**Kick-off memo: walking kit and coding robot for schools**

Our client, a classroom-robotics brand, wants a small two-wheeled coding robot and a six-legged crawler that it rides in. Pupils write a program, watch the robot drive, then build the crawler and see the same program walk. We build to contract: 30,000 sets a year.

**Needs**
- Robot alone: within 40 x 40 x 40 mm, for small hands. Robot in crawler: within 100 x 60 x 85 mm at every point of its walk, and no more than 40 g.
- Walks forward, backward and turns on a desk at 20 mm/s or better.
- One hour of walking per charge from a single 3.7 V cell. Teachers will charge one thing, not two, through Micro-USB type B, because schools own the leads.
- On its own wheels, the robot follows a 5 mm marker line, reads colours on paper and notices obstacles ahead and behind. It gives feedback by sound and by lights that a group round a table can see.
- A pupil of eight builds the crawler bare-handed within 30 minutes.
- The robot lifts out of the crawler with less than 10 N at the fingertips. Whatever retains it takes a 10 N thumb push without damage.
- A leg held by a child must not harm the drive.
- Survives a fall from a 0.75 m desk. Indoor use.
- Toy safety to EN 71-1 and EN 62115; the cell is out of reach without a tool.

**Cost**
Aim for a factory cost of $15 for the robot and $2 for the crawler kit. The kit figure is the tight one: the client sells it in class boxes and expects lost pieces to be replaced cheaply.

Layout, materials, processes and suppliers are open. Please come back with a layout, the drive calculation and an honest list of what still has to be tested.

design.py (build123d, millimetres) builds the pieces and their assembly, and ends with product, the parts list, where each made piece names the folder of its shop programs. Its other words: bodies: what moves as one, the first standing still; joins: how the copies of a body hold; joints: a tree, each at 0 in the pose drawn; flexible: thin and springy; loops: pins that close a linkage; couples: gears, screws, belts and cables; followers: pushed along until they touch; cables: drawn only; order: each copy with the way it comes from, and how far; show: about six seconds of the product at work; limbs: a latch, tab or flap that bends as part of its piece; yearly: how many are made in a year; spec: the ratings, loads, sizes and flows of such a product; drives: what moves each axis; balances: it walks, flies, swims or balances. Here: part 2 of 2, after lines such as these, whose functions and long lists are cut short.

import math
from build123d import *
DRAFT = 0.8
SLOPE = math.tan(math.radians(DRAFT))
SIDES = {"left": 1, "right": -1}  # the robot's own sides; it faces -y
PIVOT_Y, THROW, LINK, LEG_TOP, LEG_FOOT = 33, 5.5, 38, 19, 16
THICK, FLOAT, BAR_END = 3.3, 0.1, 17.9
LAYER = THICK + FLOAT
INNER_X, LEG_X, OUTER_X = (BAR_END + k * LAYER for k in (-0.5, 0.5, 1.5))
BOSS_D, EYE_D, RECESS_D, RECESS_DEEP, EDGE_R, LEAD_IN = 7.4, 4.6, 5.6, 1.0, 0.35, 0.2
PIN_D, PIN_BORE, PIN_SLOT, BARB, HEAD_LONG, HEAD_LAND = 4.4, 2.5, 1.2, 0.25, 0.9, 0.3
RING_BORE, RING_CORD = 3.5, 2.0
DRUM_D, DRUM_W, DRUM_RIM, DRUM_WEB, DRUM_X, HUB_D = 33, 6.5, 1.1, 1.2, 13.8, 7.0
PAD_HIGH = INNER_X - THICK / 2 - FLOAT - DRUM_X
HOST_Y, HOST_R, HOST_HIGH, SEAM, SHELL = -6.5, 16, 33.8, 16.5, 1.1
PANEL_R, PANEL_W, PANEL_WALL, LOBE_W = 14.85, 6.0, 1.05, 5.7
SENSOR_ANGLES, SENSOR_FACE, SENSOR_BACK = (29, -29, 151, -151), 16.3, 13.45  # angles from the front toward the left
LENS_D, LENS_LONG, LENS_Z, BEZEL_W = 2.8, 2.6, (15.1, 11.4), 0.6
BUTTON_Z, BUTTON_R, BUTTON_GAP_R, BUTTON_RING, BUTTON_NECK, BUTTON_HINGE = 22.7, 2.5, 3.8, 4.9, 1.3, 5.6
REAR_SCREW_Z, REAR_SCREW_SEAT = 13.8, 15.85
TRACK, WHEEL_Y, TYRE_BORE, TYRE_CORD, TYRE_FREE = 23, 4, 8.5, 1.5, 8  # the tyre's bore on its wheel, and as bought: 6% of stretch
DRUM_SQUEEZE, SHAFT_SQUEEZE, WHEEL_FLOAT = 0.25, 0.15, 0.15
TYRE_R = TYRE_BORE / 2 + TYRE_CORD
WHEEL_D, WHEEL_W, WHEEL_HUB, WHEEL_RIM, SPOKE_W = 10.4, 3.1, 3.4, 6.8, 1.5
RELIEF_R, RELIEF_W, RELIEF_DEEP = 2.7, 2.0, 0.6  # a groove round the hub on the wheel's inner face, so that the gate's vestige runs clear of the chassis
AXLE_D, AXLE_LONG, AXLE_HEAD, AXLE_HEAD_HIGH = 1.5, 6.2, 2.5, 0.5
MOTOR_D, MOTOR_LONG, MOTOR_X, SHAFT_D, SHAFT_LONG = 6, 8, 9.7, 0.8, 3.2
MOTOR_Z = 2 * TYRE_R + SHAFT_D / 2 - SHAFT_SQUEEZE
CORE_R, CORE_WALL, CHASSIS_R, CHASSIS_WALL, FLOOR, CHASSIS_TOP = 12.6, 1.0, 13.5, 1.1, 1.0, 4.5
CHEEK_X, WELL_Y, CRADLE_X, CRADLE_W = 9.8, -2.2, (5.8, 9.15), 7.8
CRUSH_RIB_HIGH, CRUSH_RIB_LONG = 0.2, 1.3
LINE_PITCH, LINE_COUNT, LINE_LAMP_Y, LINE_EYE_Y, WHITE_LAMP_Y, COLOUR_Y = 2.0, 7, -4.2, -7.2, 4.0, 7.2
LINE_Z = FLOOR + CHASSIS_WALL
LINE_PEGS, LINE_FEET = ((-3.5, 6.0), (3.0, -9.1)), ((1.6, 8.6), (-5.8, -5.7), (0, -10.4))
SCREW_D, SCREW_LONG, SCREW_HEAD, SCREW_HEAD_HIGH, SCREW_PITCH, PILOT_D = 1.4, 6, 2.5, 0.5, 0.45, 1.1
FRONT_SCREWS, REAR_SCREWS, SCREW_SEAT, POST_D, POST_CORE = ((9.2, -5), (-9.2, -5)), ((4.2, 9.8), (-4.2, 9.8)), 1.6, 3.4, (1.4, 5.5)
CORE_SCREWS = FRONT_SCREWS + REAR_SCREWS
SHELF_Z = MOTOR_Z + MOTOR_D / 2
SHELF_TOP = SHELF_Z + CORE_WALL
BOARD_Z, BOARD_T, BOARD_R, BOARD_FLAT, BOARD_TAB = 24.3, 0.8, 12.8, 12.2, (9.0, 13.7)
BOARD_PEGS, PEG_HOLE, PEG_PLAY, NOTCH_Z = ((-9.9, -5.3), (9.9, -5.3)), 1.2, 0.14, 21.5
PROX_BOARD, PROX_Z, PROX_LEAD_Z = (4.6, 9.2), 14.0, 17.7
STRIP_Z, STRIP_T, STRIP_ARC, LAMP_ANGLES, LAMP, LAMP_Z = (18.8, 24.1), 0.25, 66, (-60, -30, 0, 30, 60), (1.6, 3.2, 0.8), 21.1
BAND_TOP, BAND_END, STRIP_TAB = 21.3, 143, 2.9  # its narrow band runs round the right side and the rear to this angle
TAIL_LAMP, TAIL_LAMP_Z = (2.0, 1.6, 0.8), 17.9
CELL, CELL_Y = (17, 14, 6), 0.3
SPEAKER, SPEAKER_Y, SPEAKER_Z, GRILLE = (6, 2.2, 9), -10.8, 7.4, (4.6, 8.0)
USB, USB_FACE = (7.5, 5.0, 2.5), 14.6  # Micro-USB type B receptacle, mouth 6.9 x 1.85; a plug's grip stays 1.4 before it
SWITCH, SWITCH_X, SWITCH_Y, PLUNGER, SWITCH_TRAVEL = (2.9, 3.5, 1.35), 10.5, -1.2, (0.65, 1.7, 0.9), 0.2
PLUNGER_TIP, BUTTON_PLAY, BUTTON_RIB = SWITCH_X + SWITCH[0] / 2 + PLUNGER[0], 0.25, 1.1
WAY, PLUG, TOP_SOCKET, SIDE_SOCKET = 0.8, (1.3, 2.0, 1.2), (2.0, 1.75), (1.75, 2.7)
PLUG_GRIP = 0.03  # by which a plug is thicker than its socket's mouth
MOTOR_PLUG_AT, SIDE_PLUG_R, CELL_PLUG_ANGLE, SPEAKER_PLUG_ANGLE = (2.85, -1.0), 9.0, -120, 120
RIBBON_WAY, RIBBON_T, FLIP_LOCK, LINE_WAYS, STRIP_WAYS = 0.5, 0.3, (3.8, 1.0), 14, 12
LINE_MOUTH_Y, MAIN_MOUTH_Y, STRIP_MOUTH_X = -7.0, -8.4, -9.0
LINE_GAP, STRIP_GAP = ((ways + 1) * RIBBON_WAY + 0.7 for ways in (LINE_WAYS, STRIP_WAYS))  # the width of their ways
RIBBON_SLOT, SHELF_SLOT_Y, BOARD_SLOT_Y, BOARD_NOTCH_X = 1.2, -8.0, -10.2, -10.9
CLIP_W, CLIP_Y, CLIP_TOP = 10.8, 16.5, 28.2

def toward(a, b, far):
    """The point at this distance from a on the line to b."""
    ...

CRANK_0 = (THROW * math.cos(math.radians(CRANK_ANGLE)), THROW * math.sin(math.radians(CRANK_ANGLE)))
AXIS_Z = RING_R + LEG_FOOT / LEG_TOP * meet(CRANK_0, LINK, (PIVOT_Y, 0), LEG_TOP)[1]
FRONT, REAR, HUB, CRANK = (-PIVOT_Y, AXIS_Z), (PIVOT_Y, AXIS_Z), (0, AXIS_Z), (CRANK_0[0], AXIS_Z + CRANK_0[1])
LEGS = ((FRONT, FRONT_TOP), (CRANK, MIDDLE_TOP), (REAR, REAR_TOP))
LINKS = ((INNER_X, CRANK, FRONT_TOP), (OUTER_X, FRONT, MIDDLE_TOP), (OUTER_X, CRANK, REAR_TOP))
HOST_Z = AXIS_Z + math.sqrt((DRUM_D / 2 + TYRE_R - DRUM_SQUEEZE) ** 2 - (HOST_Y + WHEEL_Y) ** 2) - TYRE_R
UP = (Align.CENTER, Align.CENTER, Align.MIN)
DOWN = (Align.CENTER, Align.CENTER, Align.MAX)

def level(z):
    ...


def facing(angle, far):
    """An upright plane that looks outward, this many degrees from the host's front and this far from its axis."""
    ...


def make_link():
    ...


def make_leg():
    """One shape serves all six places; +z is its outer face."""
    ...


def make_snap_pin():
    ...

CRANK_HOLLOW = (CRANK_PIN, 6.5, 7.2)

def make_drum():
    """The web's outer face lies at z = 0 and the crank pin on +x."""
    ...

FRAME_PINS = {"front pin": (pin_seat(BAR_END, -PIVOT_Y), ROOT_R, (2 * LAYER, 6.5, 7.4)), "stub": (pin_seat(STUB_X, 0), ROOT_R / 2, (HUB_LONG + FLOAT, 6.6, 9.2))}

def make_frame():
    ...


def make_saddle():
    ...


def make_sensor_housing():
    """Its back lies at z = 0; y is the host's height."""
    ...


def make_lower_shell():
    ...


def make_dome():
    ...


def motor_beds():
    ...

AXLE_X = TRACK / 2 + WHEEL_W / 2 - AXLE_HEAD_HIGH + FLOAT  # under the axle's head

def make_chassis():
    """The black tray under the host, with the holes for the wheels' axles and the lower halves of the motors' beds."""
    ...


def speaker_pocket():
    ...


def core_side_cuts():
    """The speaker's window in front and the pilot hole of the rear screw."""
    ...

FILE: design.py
def make_inner_frame():
    """The white core: a drum with a shelf that closes the motors' beds and carries the cell; the main board lies on its rim."""
    below, above, room = SHELF_Z - CHASSIS_TOP, BOARD_Z - SHELF_TOP, CORE_R - CORE_WALL - 0.35
    with BuildPart() as core:
        with BuildSketch(Plane.XZ):
            Polygon((0, SHELF_Z), (room, SHELF_Z), (room + below * SLOPE, CHASSIS_TOP), (CORE_R - below * SLOPE, CHASSIS_TOP), (CORE_R, SHELF_Z), (CORE_R, SHELF_TOP),
                    (CORE_R - above * SLOPE, BOARD_Z), (room + above * SLOPE, BOARD_Z), (room, SHELF_TOP), (0, SHELF_TOP), align=None)
        revolve(axis=Axis.Z)
        with BuildSketch(level(SHELF_Z)):  # openings for the wheels and the motors' towers
            Polygon((7, WELL_Y - 0.1), (HOST_R, WELL_Y - 0.1), (HOST_R, 16.4), (14, 16.4), (7, 8.2), align=None)
            mirror(about=Plane.YZ)
        extrude(amount=below, dir=(0, 0, -1), taper=-DRAFT, mode=Mode.SUBTRACT)
        with BuildSketch(level(SHELF_Z)):  # screw posts, rear pilaster, speaker pocket
            with Locations(*CORE_SCREWS):
                Circle(POST_D / 2)
            with Locations((0, room + 0.2)):
                Rectangle(3.2, PANEL_R - PANEL_WALL - 0.1 - room - 0.2, align=(Align.CENTER, Align.MIN))
        extrude(amount=-below, taper=DRAFT)
        with Locations((0, room + 0.2, SHELF_Z)):
            Box(3.2, PANEL_R - PANEL_WALL - 0.1 - room - 0.2, CORE_WALL, align=(Align.CENTER, Align.MIN, Align.MIN))
        with BuildSketch(level(SHELF_Z)):
            with Locations((0, SPEAKER_Y - 0.9)):
                Rectangle(SPEAKER[0] + 2.3, SPEAKER[1] + 0.9, align=(Align.CENTER, Align.MIN))
        extrude(amount=SPEAKER_Z - CORE_WALL - SHELF_Z, taper=DRAFT)
        with BuildSketch(level(LINE_Z + BOARD_T)):  # feet that hold the line board on the chassis's floor
            with Locations(*LINE_FEET):
                Circle(0.6)
        extrude(amount=SHELF_Z - LINE_Z - BOARD_T, taper=-DRAFT)
        with Locations((0, 8.4, SHELF_Z)):  # boss of the rear screw
            Box(3.0, room - 8.0, 2.6, align=(Align.CENTER, Align.MIN, Align.MAX))
        with Locations(*[(s * x, WHEEL_Y, SHELF_Z) for s in (1, -1) for x in CRADLE_X]):  # upper halves of the motors' beds
            Box(1.0, CRADLE_W, MOTOR_D / 2 - 0.1, align=DOWN)
        add(motor_beds(), mode=Mode.SUBTRACT)
        with BuildSketch(*[Plane.YZ.offset(s * CRADLE_X[1]) for s in (1, -1)]):  # crush ribs
            with Locations((WHEEL_Y, SHELF_Z)):
                RegularPolygon(CRUSH_RIB_HIGH, 4)
        extrude(amount=CRUSH_RIB_LONG / 2, both=True)
        with Locations(*[(s * x, WHEEL_Y, SHELF_Z) for s in (1, -1) for x in (MOTOR_X - MOTOR_LONG - 0.55, MOTOR_X + 0.55)]):  # the motors' end stops
            Box(1.0, 2.4, 1.2, align=DOWN)
        with BuildSketch(level(SHELF_Z)):  # guard under the switch
            with Locations((room + 0.3, -0.4)):
                Rectangle(1.75, 8.8, align=(Align.MIN, Align.CENTER))
        extrude(amount=NOTCH_Z - SHELF_Z, taper=DRAFT)
        with BuildSketch(level(SHELF_TOP)):  # posts of the main board
            with Locations(*BOARD_PEGS):
                Circle(PEG_HOLE / 2 + 0.45)
        extrude(amount=above, taper=DRAFT)
        with Locations(*[(x, y, BOARD_Z) for x, y in BOARD_PEGS]):
            Cylinder((PEG_HOLE - PEG_PLAY) / 2, BOARD_T, align=UP)
        chamfer(core.edges().group_by(Axis.Z)[-1], 0.2)
        add(speaker_pocket(), mode=Mode.SUBTRACT)
        add(core_side_cuts(), mode=Mode.SUBTRACT)
        notches = [(a, 0, STRIP_TAB + 0.3, SHELF_TOP + 0.3) for a in SENSOR_ANGLES]  # for the sensors' tabs, then the switch, the socket, the strip's tail and the two plugs
        notches += [(*notch, NOTCH_Z) for notch in ((90, SWITCH_Y, SWITCH[1] + 2.0), (180, 0, USB[0] + 5), (-90, 0, STRIP_GAP), (CELL_PLUG_ANGLE, 0, 5.8), (SPEAKER_PLUG_ANGLE, 0, 4.4))]
        for angle, aside, wide, low in notches:
            with BuildSketch(facing(angle, room - 2)):
                with Locations((aside, BOARD_Z)):
                    Trapezoid(wide + 0.3, BOARD_Z - low, 89, rotation=180, align=(Align.CENTER, Align.MIN))
            extrude(amount=4, mode=Mode.SUBTRACT)
        with Locations(*[(x, y, CHASSIS_TOP) for x, y in CORE_SCREWS]):
            Cylinder(PILOT_D / 2, SCREW_SEAT + SCREW_LONG + 0.7 - CHASSIS_TOP, align=UP, mode=Mode.SUBTRACT)
        with BuildSketch(level(SHELF_TOP)):  # the rear posts are cored from above; on the front ones stand the board's
            with Locations(*REAR_SCREWS):
                Circle(POST_CORE[0] / 2)
        extrude(amount=-POST_CORE[1], taper=DRAFT, mode=Mode.SUBTRACT)
        with BuildSketch(level(SHELF_Z)):  # way for the line board's flat cable
            with Locations((0, SHELF_SLOT_Y)):
                RectangleRounded(LINE_GAP, RIBBON_SLOT, 0.4)
        extrude(amount=CORE_WALL, mode=Mode.SUBTRACT)
    return core.part


def make_wheel():
    """Three spokes and a groove for the tyre; +z is its outer face."""
    with BuildPart() as wheel:
        Cylinder(WHEEL_D / 2, WHEEL_W)
        with BuildSketch(Plane.XZ):
            with Locations((TYRE_R - TYRE_CORD / 2, 0)):
                Circle(TYRE_CORD / 2)
                Rectangle(1, TYRE_CORD, align=(Align.MIN, Align.CENTER))
        revolve(axis=Axis.Z, mode=Mode.SUBTRACT)
        with BuildSketch() as windows:
            Circle(WHEEL_RIM / 2)
            Circle(WHEEL_HUB / 2 + 0.3, mode=Mode.SUBTRACT)
            with PolarLocations(0, 3, -90):
                Rectangle(WHEEL_D, SPOKE_W, align=(Align.MIN, Align.CENTER), mode=Mode.SUBTRACT)
            fillet(windows.vertices(), 0.45)
        extrude(amount=WHEEL_W / 2, both=True, taper=-1, mode=Mode.SUBTRACT)
        with BuildSketch(Plane.XZ):
            with Locations((RELIEF_R, -WHEEL_W / 2)):
                RectangleRounded(RELIEF_W, 2 * RELIEF_DEEP, 0.5)
        revolve(axis=Axis.Z, mode=Mode.SUBTRACT)
        with Locations((0, 0, WHEEL_W / 2)):
            CounterBoreHole(AXLE_D / 2 + WHEEL_FLOAT, AXLE_HEAD / 2 + WHEEL_FLOAT + 0.05, AXLE_HEAD_HIGH)
    return wheel.part


def make_axle():
    """A headed pin; the underside of its head lies at z = 0."""
    with BuildPart() as axle:
        Cylinder(AXLE_D / 2, AXLE_LONG, align=DOWN)
        Cylinder(AXLE_HEAD / 2, AXLE_HEAD_HIGH, align=UP)
        chamfer(axle.edges().sort_by(Axis.Z)[0], 0.2)
        fillet(axle.edges().sort_by(Axis.Z)[-1], 0.2)
    return axle.part


def make_main_board():
    with BuildPart() as board:
        with BuildSketch() as outline:
            Circle(BOARD_R)
            Rectangle(*BOARD_TAB, align=(Align.CENTER, Align.MIN))
            with Locations((BOARD_FLAT, 0)):
                Rectangle(2, 2 * BOARD_R, align=(Align.MIN, Align.CENTER), mode=Mode.SUBTRACT)
            with Locations((BOARD_NOTCH_X, 0)):  # the strip's tail comes up here, and the line board's cable through the slot
                RectangleRounded(4, STRIP_GAP, 0.5, align=(Align.MAX, Align.CENTER), mode=Mode.SUBTRACT)
            fillet([v for v in outline.vertices() if v.Y > 10], 0.6)
            with Locations((0, BOARD_SLOT_Y)):
                SlotOverall(LINE_GAP + 0.4, RIBBON_SLOT, mode=Mode.SUBTRACT)
            with Locations(*BOARD_PEGS):
                Circle(PEG_HOLE / 2, mode=Mode.SUBTRACT)
        extrude(amount=BOARD_T)
    return board.part


def make_line_board():
    """Its lamps and sensors are on the underside, all else on top"""
    with BuildPart() as board:
        with BuildSketch() as outline:
            with Locations((0, -0.2)):
                Rectangle(14.5, 2 * CORE_R, align=(Align.CENTER, Align.MAX))
            Rectangle(10.0, 15.8)
            Rectangle(4.4, 2 * (COLOUR_Y + 2.3))
            Circle(CORE_R - CHASSIS_WALL - 0.2, mode=Mode.INTERSECT)
            fillet(outline.vertices(), 0.6)
            with Locations(*LINE_PEGS):
                Circle(PEG_HOLE / 2, mode=Mode.SUBTRACT)
        extrude(amount=BOARD_T)
    return board.part


def make_sensor_board():
    with BuildPart() as board:
        with BuildSketch():
            RectangleRounded(*PROX_BOARD, 1.0)
        extrude(amount=BOARD_T)
    return board.part


# ======== Bought parts


def make_o_ring(bore, cord):
    with BuildPart() as ring:
        Torus((bore + cord) / 2, cord / 2)
    return ring.part


def make_screw():
    with BuildPart() as screw:
        Cylinder(SCREW_D / 2, SCREW_LONG, align=DOWN)
        Cylinder(SCREW_HEAD / 2, SCREW_HEAD_HIGH, align=UP)
        fillet(screw.edges().sort_by(Axis.Z)[-1], 0.2)
        with BuildSketch(level(SCREW_HEAD_HIGH)):
            Rectangle(1.5, 0.35)
            Rectangle(0.35, 1.5)
        extrude(amount=-0.4, mode=Mode.SUBTRACT)
    return screw.part


def make_motor():
    """The can, with its front face at z = 0."""
    with BuildPart() as motor:
        Cylinder(MOTOR_D / 2, MOTOR_LONG, align=DOWN)
        chamfer(motor.edges().filter_by(GeomType.CIRCLE), 0.2)
        Cylinder(SHAFT_D / 2 + 0.02, MOTOR_LONG - 1, align=DOWN, mode=Mode.SUBTRACT)
        with Locations((0, 0, -1.2)):
            Cylinder(MOTOR_D / 2 - 0.5, 4.6, align=DOWN, mode=Mode.SUBTRACT)
    return motor.part


def make_rotor():
    with BuildPart() as rotor:
        with Locations((0, 0, SHAFT_LONG)):
            Cylinder(SHAFT_D / 2, SHAFT_LONG + MOTOR_LONG - 1.05, align=DOWN)
        with Locations((0, 0, -1.25)):
            Cylinder(MOTOR_D / 2 - 0.6, 4.5, align=DOWN)
    return rotor.part


def make_block(size, radius):
    """A part with rounded upright edges that stands on z = 0."""
    with BuildPart() as block:
        Box(*size, align=UP)
        fillet(block.edges().filter_by(Axis.Z), radius)
    return block.part


def make_lens():
    with BuildPart() as lens:
        Cylinder(LENS_D / 2, LENS_LONG, align=UP)
        fillet(lens.edges().sort_by(Axis.Z)[-1], 0.9)
    return lens.part


def make_light_strip():
    """The broad front with the five lights, the band round to the rear, and a tab down to each sensor and to the rear light."""
    tail_arc = math.degrees(STRIP_TAB / CORE_R)
    with BuildPart() as strip:
        for start, arc, low, top in ((-STRIP_ARC, 2 * STRIP_ARC, *STRIP_Z), (BAND_END, 360 - BAND_END - STRIP_ARC, STRIP_Z[0], BAND_TOP), (180 - tail_arc / 2, tail_arc, TAIL_LAMP_Z - 1.1, STRIP_Z[0])):
            with BuildSketch(facing(start - 90, 0)):
                with Locations((CORE_R, low)):
                    Rectangle(STRIP_T, top - low, align=Align.MIN)
            revolve(axis=Axis.Z, revolution_arc=arc)
        with BuildSketch(*[facing(angle, SENSOR_BACK - BOARD_T) for angle in SENSOR_ANGLES]):
            with Locations((0, PROX_LEAD_Z - 0.5)):
                Rectangle(STRIP_TAB, STRIP_Z[0] - PROX_LEAD_Z + 1.5, align=(Align.CENTER, Align.MIN))
        extrude(amount=-STRIP_T)
    return strip.part


def make_usb_socket():
    """Hangs from z = 0, with its mouth at y = 0 looking toward +y."""
    with BuildPart() as socket:
        with BuildSketch(Plane.XZ) as shell:
            Rectangle(USB[0], USB[2], align=(Align.CENTER, Align.MAX))
            chamfer(shell.vertices().group_by(Axis.Y)[-1], 0.9)
        extrude(amount=USB[1])
        with BuildSketch(Plane.XZ) as mouth:
            with Locations((0, -USB[2] / 2)):
                Rectangle(6.9, 1.85)
            chamfer(mouth.vertices().group_by(Axis.Y)[-1], 0.75)
            with Locations((0, -USB[2] / 2 - 0.3)):
                Rectangle(5.0, 0.6, mode=Mode.SUBTRACT)
        extrude(amount=3.5, mode=Mode.SUBTRACT)
    return socket.part


def make_switch():
    """Hangs from z = 0; its plunger looks toward +x."""
    with BuildPart() as switch:
        Box(*SWITCH, align=DOWN)
        with Locations((SWITCH[0] / 2, 0, -SWITCH[2] / 2)):
            Box(2 * (1.0 + SWITCH_TRAVEL), PLUNGER[1] + 0.06, PLUNGER[2] + 0.06, mode=Mode.SUBTRACT)
    return switch.part


def make_plunger():
    with BuildPart() as plunger:
        with Locations((SWITCH[0] / 2 + PLUNGER[0], 0, -SWITCH[2] / 2)):
            Box(PLUNGER[0] + 1.0, *PLUNGER[1:], align=(Align.MAX, Align.CENTER, Align.CENTER))
    return plunger.part


def make_plug(ways, less=0.0):
    """Keyed by two bevelled edges; the mouth of its socket lies at z = 0."""
    thick, long, deep = PLUG
    with BuildPart() as plug:
        with BuildSketch(level(-deep)) as section:
            Rectangle((ways + 1) * WAY, thick - less)
            chamfer(section.vertices().group_by(Axis.Y)[0], 0.35)
        extrude(amount=long)
    return plug.part


def make_socket(ways, size):
    with BuildPart() as socket:
        Box((ways - 1) * WAY + 3.0, *size, align=DOWN)
        add(make_plug(ways, PLUG_GRIP), mode=Mode.SUBTRACT)
    return socket.part


def make_flip_lock(ways):
    """Stands on z = 0, with its mouth at y = 0 looking toward -y and its lever behind."""
    deep, high = FLIP_LOCK
    with BuildPart() as connector:
        Box((ways + 4) * RIBBON_WAY, deep, high, align=(Align.CENTER, Align.MIN, Align.MIN))
        with Locations((0, 0, high / 2)):
            Box((ways + 1) * RIBBON_WAY + 0.1, 2 * 1.8, RIBBON_T + 0.05, mode=Mode.SUBTRACT)
        with Locations((0, deep - 1.3, high)):
            Box((ways + 4) * RIBBON_WAY, 0.2, high / 2, align=DOWN, mode=Mode.SUBTRACT)
    return connector.part


# ======== Placing


def along(side, x, a, b):
    """A flat piece in the plane x of one side, its origin at a and its x axis toward b."""
    return Plane((side * x, *a), x_dir=(0, b[0] - a[0], b[1] - a[1]), z_dir=(side, 0, 0)).location


def across(side, x, y, z):
    """On the host, looking out to one side."""
    return HOST * Plane((side * x, y, z), x_dir=(0, side, 0), z_dir=(side, 0, 0)).location


def on_host(x, y, z):
    return [x, y + HOST_Y, z + HOST_Z]


HOST = Pos(0, HOST_Y, HOST_Z)
BOTH = tuple(SIDES.values())
PIN_X = (BAR_END, BAR_END + LAYER, BAR_END + LAYER)
LINE_TOP, BOARD_TOP, SIDE_PLUG_Z = LINE_Z + BOARD_T, BOARD_Z + BOARD_T, BOARD_Z - SIDE_SOCKET[0] / 2
MOTOR_MOUTHS = [HOST * Pos(s * MOTOR_PLUG_AT[0], MOTOR_PLUG_AT[1], LINE_TOP + TOP_SOCKET[1]) for s in BOTH]
CELL_MOUTH, SPEAKER_MOUTH = (HOST * facing(a, SIDE_PLUG_R).location * Pos(0, SIDE_PLUG_Z) for a in (CELL_PLUG_ANGLE, SPEAKER_PLUG_ANGLE))

if __name__ == "__main__":
    leg, link, snap_pin, drum, foot_ring = make_leg(), make_link(), make_snap_pin(), make_drum(), make_o_ring(RING_BORE, RING_CORD)
    wheel, tyre, axle, motor, rotor, screw = make_wheel(), make_o_ring(TYRE_BORE, TYRE_CORD), make_axle(), make_motor(), make_rotor(), make_screw()
    housing, sensor_board, emitter, receiver = make_sensor_housing(), make_sensor_board(), make_lens(), make_lens()
    lamp, line_connector, motor_connector, motor_plug = make_block(LAMP, 0.2), make_flip_lock(LINE_WAYS), make_socket(2, TOP_SOCKET), make_plug(2)
    assembly = Compound(children=[
        Pos(0, 0, AXIS_Z) * make_frame(),  # Frame-1
        HOST * make_saddle(),  # Saddle-1
        *[along(s, DRUM_X, HUB, CRANK) * drum for s in BOTH],  # Drum
        *[along(s, LEG_X, a, b) * leg for s in BOTH for a, b in LEGS],  # Leg
        *[along(s, LEG_X, a, b) * Pos(-LEG_FOOT, 0) * foot_ring for s in BOTH for a, b in LEGS],  # Foot ring
        *[along(s, x, a, b) * link for s in BOTH for x, a, b in LINKS],  # Link
        *[along(s, x, b, a) * Rot(0, 0, turn) * snap_pin for s in BOTH for x, (a, b), turn in zip(PIN_X, LEGS, (0, 45, 90))],  # Snap pin
        along(1, BAR_END, REAR, HUB) * Rot(0, 0, 90) * snap_pin,  # Snap pin-7
        along(-1, BAR_END, REAR, HUB) * Rot(0, 0, 90) * snap_pin,  # Snap pin-8
        HOST * make_chassis(),  # Chassis-1
        HOST * Pos(0, 0, LINE_Z) * make_line_board(),  # Line board-1
        HOST * Pos(0, LINE_MOUTH_Y, LINE_TOP) * line_connector,  # Line connector-1
        *[mouth * motor_connector for mouth in MOTOR_MOUTHS],  # Motor connector
        *[mouth * motor_plug for mouth in MOTOR_MOUTHS],  # Motor plug
        *[across(s, TRACK / 2, WHEEL_Y, TYRE_R) * wheel for s in BOTH],  # Wheel
        *[across(s, TRACK / 2, WHEEL_Y, TYRE_R) * tyre for s in BOTH],  # Tyre
        *[across(s, AXLE_X, WHEEL_Y, TYRE_R) * axle for s in BOTH],  # Axle
        *[across(s, MOTOR_X, WHEEL_Y, MOTOR_Z) * motor for s in BOTH],  # Motor
        *[across(s, MOTOR_X, WHEEL_Y, MOTOR_Z) * rotor for s in BOTH],  # Motor rotor
        HOST * make_inner_frame(),  # Inner frame-1
        *[HOST * Pos(x, y, SCREW_SEAT) * Rot(180, 0, 0) * screw for x, y in CORE_SCREWS],  # Screw
        HOST * Pos(0, SPEAKER_Y + SPEAKER[1] / 2, SPEAKER_Z) * make_block(SPEAKER, 0.3),  # Speaker-1
        HOST * Pos(0, CELL_Y, SHELF_TOP) * make_block(CELL, 1.0),  # Cell-1
        HOST * make_lower_shell(),  # Lower shell-1
        *[HOST * facing(a, SENSOR_BACK).location * housing for a in SENSOR_ANGLES],  # Sensor housing
        *[HOST * facing(a, SENSOR_BACK - BOARD_T).location * Pos(0, PROX_Z) * sensor_board for a in SENSOR_ANGLES],  # Sensor board
        *[HOST * facing(a, SENSOR_BACK).location * Pos(0, LENS_Z[0]) * emitter for a in SENSOR_ANGLES],  # Infrared emitter
        *[HOST * facing(a, SENSOR_BACK).location * Pos(0, LENS_Z[1]) * receiver for a in SENSOR_ANGLES],  # Infrared receiver
        HOST * make_light_strip(),  # Light strip-1
        *[HOST * facing(a, CORE_R + STRIP_T).location * Pos(0, LAMP_Z) * lamp for a in LAMP_ANGLES],  # Front LED
        HOST * facing(180, CORE_R + STRIP_T).location * Pos(0, TAIL_LAMP_Z) * make_block(TAIL_LAMP, 0.2),  # Rear LED-1
        HOST * Pos(0, 0, BOARD_Z) * make_main_board(),  # Main board-1
        HOST * Pos(0, USB_FACE, BOARD_Z) * make_usb_socket(),  # USB socket-1
        HOST * Pos(SWITCH_X, SWITCH_Y, BOARD_Z) * make_switch(),  # Power switch-1
        HOST * Pos(SWITCH_X, SWITCH_Y, BOARD_Z) * make_plunger(),  # Switch plunger-1
        HOST * Pos(0, MAIN_MOUTH_Y, BOARD_TOP) * line_connector,  # Line connector-2
        HOST * Pos(STRIP_MOUTH_X, 0, BOARD_TOP) * Rot(0, 0, -90) * make_flip_lock(STRIP_WAYS),  # Strip connector-1
        CELL_MOUTH * make_socket(3, SIDE_SOCKET),  # Cell connector-1
        CELL_MOUTH * make_plug(3),  # Cell plug-1
        SPEAKER_MOUTH * make_socket(2, SIDE_SOCKET),  # Speaker connector-1
        SPEAKER_MOUTH * make_plug(2),  # Speaker plug-1
        HOST * make_dome(),  # Dome-1
        HOST * facing(180, REAR_SCREW_SEAT).location * Pos(0, REAR_SCREW_Z) * screw,  # Screw-5
    ])

# ======== Product


def lead(d, colour, *stops):
    """A wire or ribbon through the host; a stop is a point, or a point and its direction."""
    return {"d": d, "finish": colour + " plastic", "through": [["frame", on_host(*p[:3]), *([list(p[3:])] if p[3:] else [])] for p in stops]}


PLUG_OUT = PLUG[1] - PLUG[2]


def motor_lead(side, pole):
    x, y, z = side * (MOTOR_PLUG_AT[0] + (pole - 0.5) * WAY), MOTOR_PLUG_AT[1], MOTOR_Z - 1.4 + pole * 0.9
    return lead(0.4, ("red", "blue")[pole], (side * (MOTOR_X - MOTOR_LONG), WHEEL_Y, z, -side, 0, 0), (side * 0.35, WHEEL_Y - 1.6, z, 0, -1, 0), (side * 1.4, y - 1.5, z, side, -1, 0),
                (x, y - 1.0, z - 2.2, 0, 0.4, -1), (x, y, LINE_TOP + TOP_SOCKET[1] + PLUG_OUT, 0, 0, -1))


def into_side_plug(angle, aside):
    """The last stops of a wire that rises beside the cell and turns into a plug in one of the inner frame's windows."""
    plane, bend = facing(angle, SIDE_PLUG_R + PLUG_OUT), 1.2
    return [(*plane.from_local_coords((aside, SIDE_PLUG_Z - 2 * bend, bend)), 0, 0, 1), (*plane.from_local_coords((aside, SIDE_PLUG_Z - bend, bend)), 0, 0, 1),
            (*plane.from_local_coords((aside, SIDE_PLUG_Z, 0)), *-plane.z_dir)]


def speaker_lead(pole):
    """Over the cell and down beside it, in a loop that lets the plug reach out of its window."""
    off, over, x = 0.5 * pole, SHELF_TOP + CELL[2] + 0.5, CELL[0] / 2 + 1.3
    return lead(0.4, ("red", "black")[pole], (2.4, SPEAKER_Y + 1.4 - off, SPEAKER_Z + SPEAKER[2], 0, 0, 1), (4.4 + off, SPEAKER_Y + 1.6 - off, SHELF_TOP + 2.4, 1, 0.4, 0.4), (5.6 + off, -7.8, over - 1.6, 0, 0.3, 1),
                (6.6 + off, -5.2, over, 0.6, 1, 0), (x - 0.9 + off, -2.0, over, 1, 1, 0), (x + off, -0.4, over - 2.2, 0, 0.2, -1), (x + off, 1.8, SHELF_TOP + 1.2 + off, 0, 1, 0),
                *into_side_plug(SPEAKER_PLUG_ANGLE, (0.5 - pole) * WAY))


def cell_lead(way):
    """From the cell's end, with a loop like the speaker's."""
    x, z = -CELL[0] / 2, SHELF_TOP + 3.0 + way * WAY
    return lead(0.4, ("red", "white", "black")[way], (x, -2.6, z, -1, 0, 0), (x - 1.5, -1.0, z - 0.8, 0, 1, -1), (x - 1.5, 1.8, z - 2.4, 0, 1, 0), *into_side_plug(CELL_PLUG_ANGLE, (way - 1) * WAY))


def strip_tail():
    x, z = BOARD_NOTCH_X - 0.5, BOARD_TOP + FLIP_LOCK[1] / 2
    return lead(STRIP_T, "white", (-CORE_R - STRIP_T / 2, 0, BAND_TOP, 0, 0, 1), (x, 0, BOARD_Z + 0.2, 0.1, 0, 1), (x + 1.2, 0, z, 1, 0, 0), (STRIP_MOUTH_X, 0, z, 1, 0, 0))


def line_cable():
    low, high = (top + FLIP_LOCK[1] / 2 for top in (LINE_TOP, BOARD_TOP))
    return lead(RIBBON_T, "white", (0, LINE_MOUTH_Y, low, 0, -1, 0), (0, SHELF_SLOT_Y, low + 1.0, 0, 0, 1), (0, SHELF_SLOT_Y, SHELF_TOP + 2.5, 0, 0, 1), (0, BOARD_SLOT_Y, BOARD_Z - 1.5, 0, 0, 1),
                (0, BOARD_SLOT_Y, BOARD_Z + 0.3, 0, 0, 1), (0, BOARD_SLOT_Y + 1.2, high, 0, 1, 0), (0, MAIN_MOUTH_Y, high, 0, 1, 0))


def moulded(folder, material, finish):
    return {"folder": folder, "material": material, "finish": finish}


def hinge(name, on, x, point, **more):
    return {"name": name, "type": "hinge", "on": on, "moves": name, "at": [x, *point], "axis": [1, 0, 0], **more}


def each(name, count, **step):
    return [{"put": [f"{name}-{k + 1}"], **step} for k in range(count)]


def outward(angle):
    return list(facing(angle, 0).z_dir)


CYAN, ABOVE, BELOW = "#00c4e4 plastic", {"from": [0, 0, 1], "travel": 35}, {"from": [0, 0, -1], "travel": 25}
MOTOR_NAME = "coreless DC motor 6 x 8, 3.7 V 0.4 W, shaft 0.8"
STRIP_NAME = "flexible LED strip with 5 addressable RGB LEDs, a red status LED and a 12-way tail, 3.7 V 0.3 W"
SWITCH_NAME = "side-push tactile switch EVQP7A, 12 V 50 mA"
# The bare shaft drives the tyre and the tyre the drum, so the ratio is that of drum to shaft, 41 to 1.
# Torques in N m at the motor; the drag is that of its bearings, the tyre and the drum's stub under the tyre's load. At that load the tyre slips before the motor stalls.
RATIO, MOTOR_RATED, MOTOR_STALL, DRAG, RIM_SPEED = DRUM_D / SHAFT_D, 0.07e-3, 0.2e-3, 0.032e-3, 85

# The leaf (2.2 N/mm) pulls 1.1 N, and with the host's weight puts 0.4 N on each tyre. Leaf and tyre together give 0.32 N/mm there,
# so the 0.3 by which mouldings and cord scatter leaves 0.3 to 0.5 N: the drum gets 4 mN m or more before the tyre slips, and walking asks 1.5.
TYRE_LOAD, TYRE_GRIP = 0.4, 0.8
RATED, PEAK = (MOTOR_RATED - DRAG) * RATIO, min((MOTOR_STALL - DRAG) * RATIO, TYRE_LOAD * TYRE_GRIP * DRUM_D / 2000)
bodies, joints, loops, couples, drives, joins, prongs, legwork, running_gear = {"frame": []}, [], [], [], [], [], [], [], []
for n, (name, s) in enumerate(SIDES.items(), 1):
    front, middle, rear = (3 * n - 2, 3 * n - 1, 3 * n)
    out = {"from": [s, 0, 0], "travel": 16}
    bodies |= {f"{name} drum": [f"Drum-{n}"], f"{name} wheel": [f"Wheel-{n}", f"Tyre-{n}"], f"{name} rotor": [f"Motor rotor-{n}"],
               f"{name} front link": [f"Link-{front}"], f"{name} guide link": [f"Link-{middle}"], f"{name} rear link": [f"Link-{rear}"]}
    for k, place in ((front, "front"), (middle, "middle"), (rear, "rear")):
        bodies[f"{name} {place} leg"] = [f"Leg-{k}", f"Foot ring-{k}", f"Snap pin-{k}"]
        # The ring is stretched over its hook, and the pin may turn in the leg's eye as well as in the link's
        joins += [[f"Foot ring-{k}", f"Leg-{k}", "snap"], [f"Snap pin-{k}", f"Leg-{k}", "snap"]]
        legwork += [{"group": f"leg {k}", "steps": [{"put": [f"Leg-{k}"]}, {"put": [f"Foot ring-{k}"], "from": [-s, 0, 0], "travel": 6}]}]
    joints += [
        hinge(f"{name} drum", "frame", s * (DRUM_X - DRUM_W / 2), HUB),
        hinge(f"{name} wheel", "frame", s * TRACK / 2, on_host(0, WHEEL_Y, TYRE_R)[1:]),
        hinge(f"{name} rotor", "frame", s * (MOTOR_X - MOTOR_LONG / 2), on_host(0, WHEEL_Y, MOTOR_Z)[1:]),
        hinge(f"{name} front link", f"{name} drum", s * INNER_X, CRANK),
        hinge(f"{name} middle leg", f"{name} drum", s * LEG_X, CRANK),
        hinge(f"{name} rear link", f"{name} drum", s * OUTER_X, CRANK),
        hinge(f"{name} front leg", "frame", s * LEG_X, FRONT),
        hinge(f"{name} guide link", "frame", s * OUTER_X, FRONT),
        hinge(f"{name} rear leg", "frame", s * LEG_X, REAR),
    ]
    loops += [{"between": [f"{name} {bar} link", f"{name} {place} leg"], "at": [s * x, *top], "axis": [1, 0, 0]}
              for bar, place, x, (_, top) in zip(("front", "guide", "rear"), ("front", "middle", "rear"), PIN_X, LEGS)]
    couples += [{"follows": f"{name} wheel", "drive": f"{name} drum", "between": [f"Tyre-{n}", f"Drum-{n}"], "friction": True},
                {"follows": f"{name} rotor", "drive": f"{name} wheel", "between": [f"Motor rotor-{n}", f"Tyre-{n}"], "friction": True}]
    drives += [{"joint": f"{name} drum", "by": [f"Motor-{n}", f"Motor rotor-{n}"], "rated": round(RATED, 5),
                "peak": round(PEAK, 5), "speed": round(math.degrees(RIM_SPEED / (DRUM_D / 2))), "brake": False}]
    # The tyre is stretched over the wheel's rim and lies in its groove
    joins += [[f"Tyre-{n}", f"Wheel-{n}", "snap"], [f"Axle-{n}", "Chassis-1", "press"], [f"Snap pin-{6 + n}", "Frame-1", "snap"],
              [f"Motor connector-{n}", "Line board-1", "solder"], [f"Motor plug-{n}", f"Motor connector-{n}", "press"]]
    for pin, (seat, _, (length, slot, _)) in FRAME_PINS.items():  # the long pins' halves spring in while the eyes are pushed over their barbs
        x, y, _ = seat.origin
        root, tip, r = s * (x + length - slot + 0.1), s * (x + length + 0.1), RECESS_D / 2
        prongs += [{"name": f"{name} {pin}, {half} half", "of": "Frame-1", "box": [[min(root, tip), y - r, min(0, u * r)], [max(root, tip), y + r, max(0, u * r)]],
                    "at": [root, y, AXIS_Z + u * PIN_BORE / 2], "axis": [0, s * u, 0], "range": [0, round(math.degrees(BARB / (slot - HEAD_LONG)), 1)]} for u, half in ((1, "upper"), (-1, "lower"))]
    for u, half in ((1, "outer"), (-1, "inner")):
        length, slot, _ = CRANK_HOLLOW
        root, tip, r = PAD_HIGH + length - slot + 0.1, PAD_HIGH + length + 0.1, RECESS_D / 2
        prongs += [{"name": f"{name} crank pin, {half} half", "of": f"Drum-{n}", "box": [[THROW + min(0, u * r), -r, root], [THROW + max(0, u * r), r, tip]],
                    "at": [s * (DRUM_X + root), *toward(HUB, CRANK, THROW + u * PIN_BORE / 2)], "axis": [0, s * u * CRANK_0[1] / THROW, -s * u * CRANK_0[0] / THROW], "range": [0, round(math.degrees(BARB / (slot - HEAD_LONG)), 1)]}]
    # A loose pin has no collar, so it goes in last, through both of its eyes: the rear leg is held on the bar's end, and its pin pushed home from outside
    legwork += [{"put": [copy], **out} for copy in (f"Drum-{n}", f"Link-{front}", f"@leg {middle}", f"@leg {front}", f"@leg {rear}", f"Snap pin-{6 + n}", f"Link-{middle}", f"Link-{rear}")]
    legwork += [{"put": [f"Snap pin-{front}"], "from": [-s, 0, 0], "travel": 10}, {"put": [f"Snap pin-{middle}", f"Snap pin-{rear}"], **out}]
    running_gear += [{"group": f"wheel {n}", "steps": [{"put": [f"Wheel-{n}"]}, {"put": [f"Tyre-{n}"], **out}]}, {"put": [f"@wheel {n}"], **out}, {"put": [f"Axle-{n}"], **out},
                     {"put": [f"Motor-{n}", f"Motor rotor-{n}"], **ABOVE}, {"put": [f"Motor plug-{n}"], **ABOVE}]
sensors = []
for k, angle in enumerate(SENSOR_ANGLES, 1):
    out = {"from": outward(angle), "travel": 6}
    joins += [[f"{part}-{k}", f"Sensor board-{k}", "solder"] for part in ("Infrared emitter", "Infrared receiver")] + [[f"Sensor board-{k}", "Light strip-1", "solder"]]
    sensors += [{"group": f"sensor {k}", "steps": [{"put": [f"Sensor board-{k}"]}, {"put": [f"Infrared emitter-{k}", f"Infrared receiver-{k}"], **out}, {"put": [f"Sensor housing-{k}"], **out}]},
                {"put": [f"@sensor {k}"], **out}]
BOARD_PARTS = ("USB socket-1", "Power switch-1", "Line connector-2", "Strip connector-1", "Cell connector-1", "Speaker connector-1")
LIGHTS = [*(f"Front LED-{k + 1}" for k in range(len(LAMP_ANGLES))), "Rear LED-1"]

product = {
    "name": "Six-legged crawler with its coding robot",
    "yearly": 30000,
    "balances": True,
    "pieces": {
        "Frame": moulded("frame", "ABS", CYAN),
        "Saddle": moulded("saddle", "ABS", CYAN),
        "Drum": moulded("drum", "ABS", CYAN),
        "Leg": moulded("leg", "ABS", CYAN),
        "Link": moulded("link", "ABS", CYAN),
        "Snap pin": moulded("snap_pin", "ABS", CYAN) | {"flexible": True},  # only its four barbed halves spring
        "Foot ring": {"bought": f"ORING {RING_BORE:g}x{RING_CORD:g}", "material": "rubber NBR", "finish": "black rubber"},
        "Dome": moulded("dome", "PC", "clear"),
        "Lower shell": moulded("lower_shell", "PC", "clear"),
        "Chassis": moulded("chassis", "ABS", "black plastic"),
        "Inner frame": moulded("inner_frame", "ABS", "white plastic"),
        "Sensor housing": moulded("sensor_housing", "ABS", "white plastic"),
        "Wheel": moulded("wheel", "acetal (POM)", "white plastic"),
        "Tyre": {"bought": f"O-ring {TYRE_FREE:g} x {TYRE_CORD:g}, 70 Shore A", "material": "rubber NBR", "finish": "black rubber"},  # drawn as stretched on its wheel
        "Axle": {"folder": "axle", "material": "stainless steel 304", "finish": "stainless steel"},
        "Main board": {"folder": "main_board", "material": "FR4", "finish": "#b4ab82 plastic"},  # the colour of its bare edge; its faces have a black mask
        "Line board": {"folder": "line_board", "material": "FR4", "finish": "black plastic"},
        "Sensor board": {"folder": "sensor_board", "material": "FR4", "finish": "white plastic"},
        "Motor": {"bought": MOTOR_NAME, "material": "steel", "finish": "nickel", "grams": 0.9},
        "Motor rotor": {"bought": MOTOR_NAME, "material": "steel", "finish": "steel", "grams": 0.25},
        "Cell": {"bought": "lithium-polymer cell 601417, 3.7 V 110 mAh 5 C, with protection circuit and 10k thermistor", "finish": "aluminium", "grams": 2.6},
        "Speaker": {"bought": "micro speaker 9 x 6 x 2.2, 32 ohm 0.3 W, with adhesive gasket", "finish": "steel", "grams": 0.4},
        "Light strip": {"bought": STRIP_NAME, "finish": "white plastic", "grams": 0.13},
        "Front LED": {"bought": STRIP_NAME, "finish": "#c8f6ff plastic", "grams": 0.01},
        "Rear LED": {"bought": STRIP_NAME, "finish": "ivory plastic", "grams": 0.01},
        "Infrared emitter": {"bought": "infrared emitter 940 nm 20 mA, 2.8 mm lens", "finish": "black plastic", "grams": 0.03},
        "Infrared receiver": {"bought": "infrared phototransistor 940 nm, 2.8 mm lens", "finish": "black plastic", "grams": 0.03},
        "USB socket": {"bought": "Micro-USB B socket 5 V 1.8 A", "finish": "nickel", "grams": 0.25},
        "Power switch": {"bought": SWITCH_NAME, "finish": "steel", "grams": 0.03},
        "Switch plunger": {"bought": SWITCH_NAME, "finish": "black plastic", "grams": 0.005},
        # Motors, speaker and cell come with their plugs on their leads
        "Motor connector": {"bought": "JST SUR 2-way top-entry socket, 0.5 A", "finish": "ivory plastic", "grams": 0.02},
        "Speaker connector": {"bought": "JST SUR 2-way side-entry socket, 0.5 A", "finish": "ivory plastic", "grams": 0.03},
        "Cell connector": {"bought": "JST SUR 3-way side-entry socket, 0.5 A", "finish": "ivory plastic", "grams": 0.03},
        "Motor plug": {"bought": "JST SUR 2-way keyed plug on motor leads, 0.5 A", "finish": "ivory plastic", "grams": 0.01},
        "Speaker plug": {"bought": "JST SUR 2-way keyed plug on speaker leads, 0.5 A", "finish": "ivory plastic", "grams": 0.01},
        "Cell plug": {"bought": "JST SUR 3-way keyed plug on cell leads, 0.5 A", "finish": "ivory plastic", "grams": 0.01},
        "Line connector": {"bought": f"Hirose FH34SRJ {LINE_WAYS}-way flat cable socket, 0.5 A", "finish": "dark grey plastic", "grams": 0.05},
        "Strip connector": {"bought": f"Hirose FH34SRJ {STRIP_WAYS}-way flat cable socket, 0.5 A", "finish": "dark grey plastic", "grams": 0.05},
        "Screw": {"bought": f"thread-forming micro screw {SCREW_D}x{SCREW_LONG}, cross recess", "material": "steel", "finish": "blackened steel", "grams": 0.08,
                  "threads": [{"male": True, "d": SCREW_D, "pitch": -SCREW_PITCH, "from": [0, 0, 0], "to": [0, 0, -SCREW_LONG]}]},
    },
    "bodies": bodies | {"switch plunger": ["Switch plunger-1"]},
    "joins": joins + [
        ["Saddle-1", "Frame-1", "snap"], ["Lower shell-1", "Saddle-1", "snap"], ["Dome-1", "Saddle-1", "snap"], ["Dome-1", "Lower shell-1", "snap"],
        # Speaker, cell and lights stick by adhesive tape, and peel off to be changed
        ["Speaker-1", "Inner frame-1", "glue"], ["Cell-1", "Inner frame-1", "glue"], ["Light strip-1", "Inner frame-1", "glue"],
        *[[part, "Main board-1", "solder"] for part in BOARD_PARTS], *[[light, "Light strip-1", "solder"] for light in LIGHTS], ["Line connector-1", "Line board-1", "solder"],
        ["Cell plug-1", "Cell connector-1", "press"], ["Speaker plug-1", "Speaker connector-1", "press"],
    ],
    "joints": joints + [{"name": "switch", "type": "slide", "on": "frame", "moves": "switch plunger", "at": on_host(PLUNGER_TIP, SWITCH_Y, BOARD_Z - SWITCH[2] / 2), "axis": [-1, 0, 0], "range": [0, SWITCH_TRAVEL]}],
    "limbs": [{"name": "button", "of": "Dome-1", "box": [[PLUNGER_TIP - 0.5, -BUTTON_R - 0.1, BUTTON_Z - BUTTON_R - 0.1], [HOST_R + 1, BUTTON_HINGE, BUTTON_Z + BUTTON_R + 0.1]],
               "at": on_host(HOST_R - 2.4, BUTTON_HINGE, BUTTON_Z), "axis": [0, 0, -1],
               "range": [0, round(math.degrees((BUTTON_PLAY + SWITCH_TRAVEL) / (BUTTON_HINGE - SWITCH_Y + BUTTON_RIB / 2)), 1)]}, *prongs],
    "followers": [{"joint": "switch", "between": ["Switch plunger-1", "button"], "toward": -1}],
    "loops": loops,
    "couples": couples,
    "drives": drives,
    # Rails: VBUS 5 V 0.1 A from the USB socket feeds only the charger; the saddle's clip stands in the way of a plug's grip, so the host is lifted out to charge.
    # The charger reads the cell's thermistor, charges only between about 0 and 45 C and times out. The controller reads its status, and VBUS and VBAT through dividers, and keeps motors and lights off while it is plugged in.
    # VBAT 3.7 V, 0.5 A at most, from the protected cell through its own plug. +3V0, 0.1 A, from the regulator on VBAT. VLED, 0.1 A, is VBAT through a switching transistor.
    # Motors (0.15 A stalled): a DRV8837 bridge each on VBAT, two ways of the flat cable, and a red and a blue lead from a plug on the line board.
    # Their speed is held by their back voltage, which an analogue input reads in the pauses of the drive.
    # Line board: 14-way flat cable (both motors, ground, +3V0, VLED, lamps, three select lines, line signal, and I2C for the colour sensor).
    # Light strip: its own 12-way tail (VLED, data, ground, the rear light, and for each proximity sensor an output and an analogue input of the controller).
    # Speaker: a transistor on VBAT, two leads and its own plug.
    # Power button, the only stop: on the main board; it wakes the controller, or has it put both bridges to sleep and switch VLED off.
    "cables": [*[motor_lead(s, pole) for s in BOTH for pole in (0, 1)], *map(speaker_lead, (0, 1)), *map(cell_lead, (0, 1, 2)), strip_tail(), line_cable()],
    "order": [
        {"put": ["Frame-1"]},
        *legwork,
        {"put": ["Saddle-1"], **ABOVE},  # then the leaf's head is pressed down until its claws catch
        {"group": "host", "steps": [
            {"put": ["Chassis-1"]},
            {"group": "line board", "steps": [{"put": ["Line board-1"]}, {"put": ["Line connector-1", "Motor connector-1", "Motor connector-2"], **ABOVE}]},
            {"put": ["@line board"], **ABOVE},  # with its flat cable locked in and standing upright; the inner frame and the main board slide over it
            *running_gear,
            {"put": ["Inner frame-1"], **ABOVE},
            *each("Screw", 4, **BELOW),
            {"put": ["Speaker-1"], **ABOVE},
            {"put": ["Cell-1"], **ABOVE},
            {"put": ["Lower shell-1"], **BELOW},
            {"group": "light strip", "steps": [{"put": ["Light strip-1", *LIGHTS]}, *sensors]},
            {"put": ["@light strip"], **ABOVE},
            {"group": "main board", "steps": [{"put": ["Main board-1"]}, {"put": ["USB socket-1", "Cell connector-1", "Speaker connector-1"], **BELOW},
                                              {"put": ["Power switch-1", "Switch plunger-1"], **BELOW}, {"put": ["Line connector-2", "Strip connector-1"], **ABOVE}]},
            {"put": ["@main board"], **ABOVE},  # the two plugs hang out of their windows; flat cable and tail are then locked into the connectors on top
            {"put": ["Speaker plug-1"], "from": outward(SPEAKER_PLUG_ANGLE), "travel": 5},
            {"put": ["Cell plug-1"], "from": outward(CELL_PLUG_ANGLE), "travel": 5},
            {"put": ["Dome-1"], **ABOVE},
            {"put": ["Screw-5"], "from": [0, 1, 0], "travel": 10},
        ]},
        {"put": ["@host"], **ABOVE},  # host and saddle are pinched together until tab and clip catch; to take it out, the clip is bent back 0.9, by 7 N
    ],
    "show": [{"light": True, "seconds": 0.5}, {"move": {"left drum": 180}, "seconds": 0.8}, {"move": {"left drum": 1260, "right drum": 1080}, "seconds": 3.8, "steady": True},
             {"move": {"left drum": 1440, "right drum": 720}, "seconds": 1.3, "steady": True}],
    # Walking draws 95 mA on average (motors 2 x 32, lights at a fifth of full brightness 18, controller, radio, sensors and beeps 13): 1.15 hours on 110 mAh.
    # Both motors stalled, with full lights and a beep, draw 0.45 A, or 4 C.
    "spec": {"size": [None, None, 69], "grams": 33, "volts": 3.7, "run_hours": 1,
             "loads": [{"on": "Saddle-1", "newtons": 10, "way": [0, 1, 0], "at": on_host(0, CLIP_Y + 0.2, CLIP_TOP - 0.5)}]},  # a thumb on the clip
}
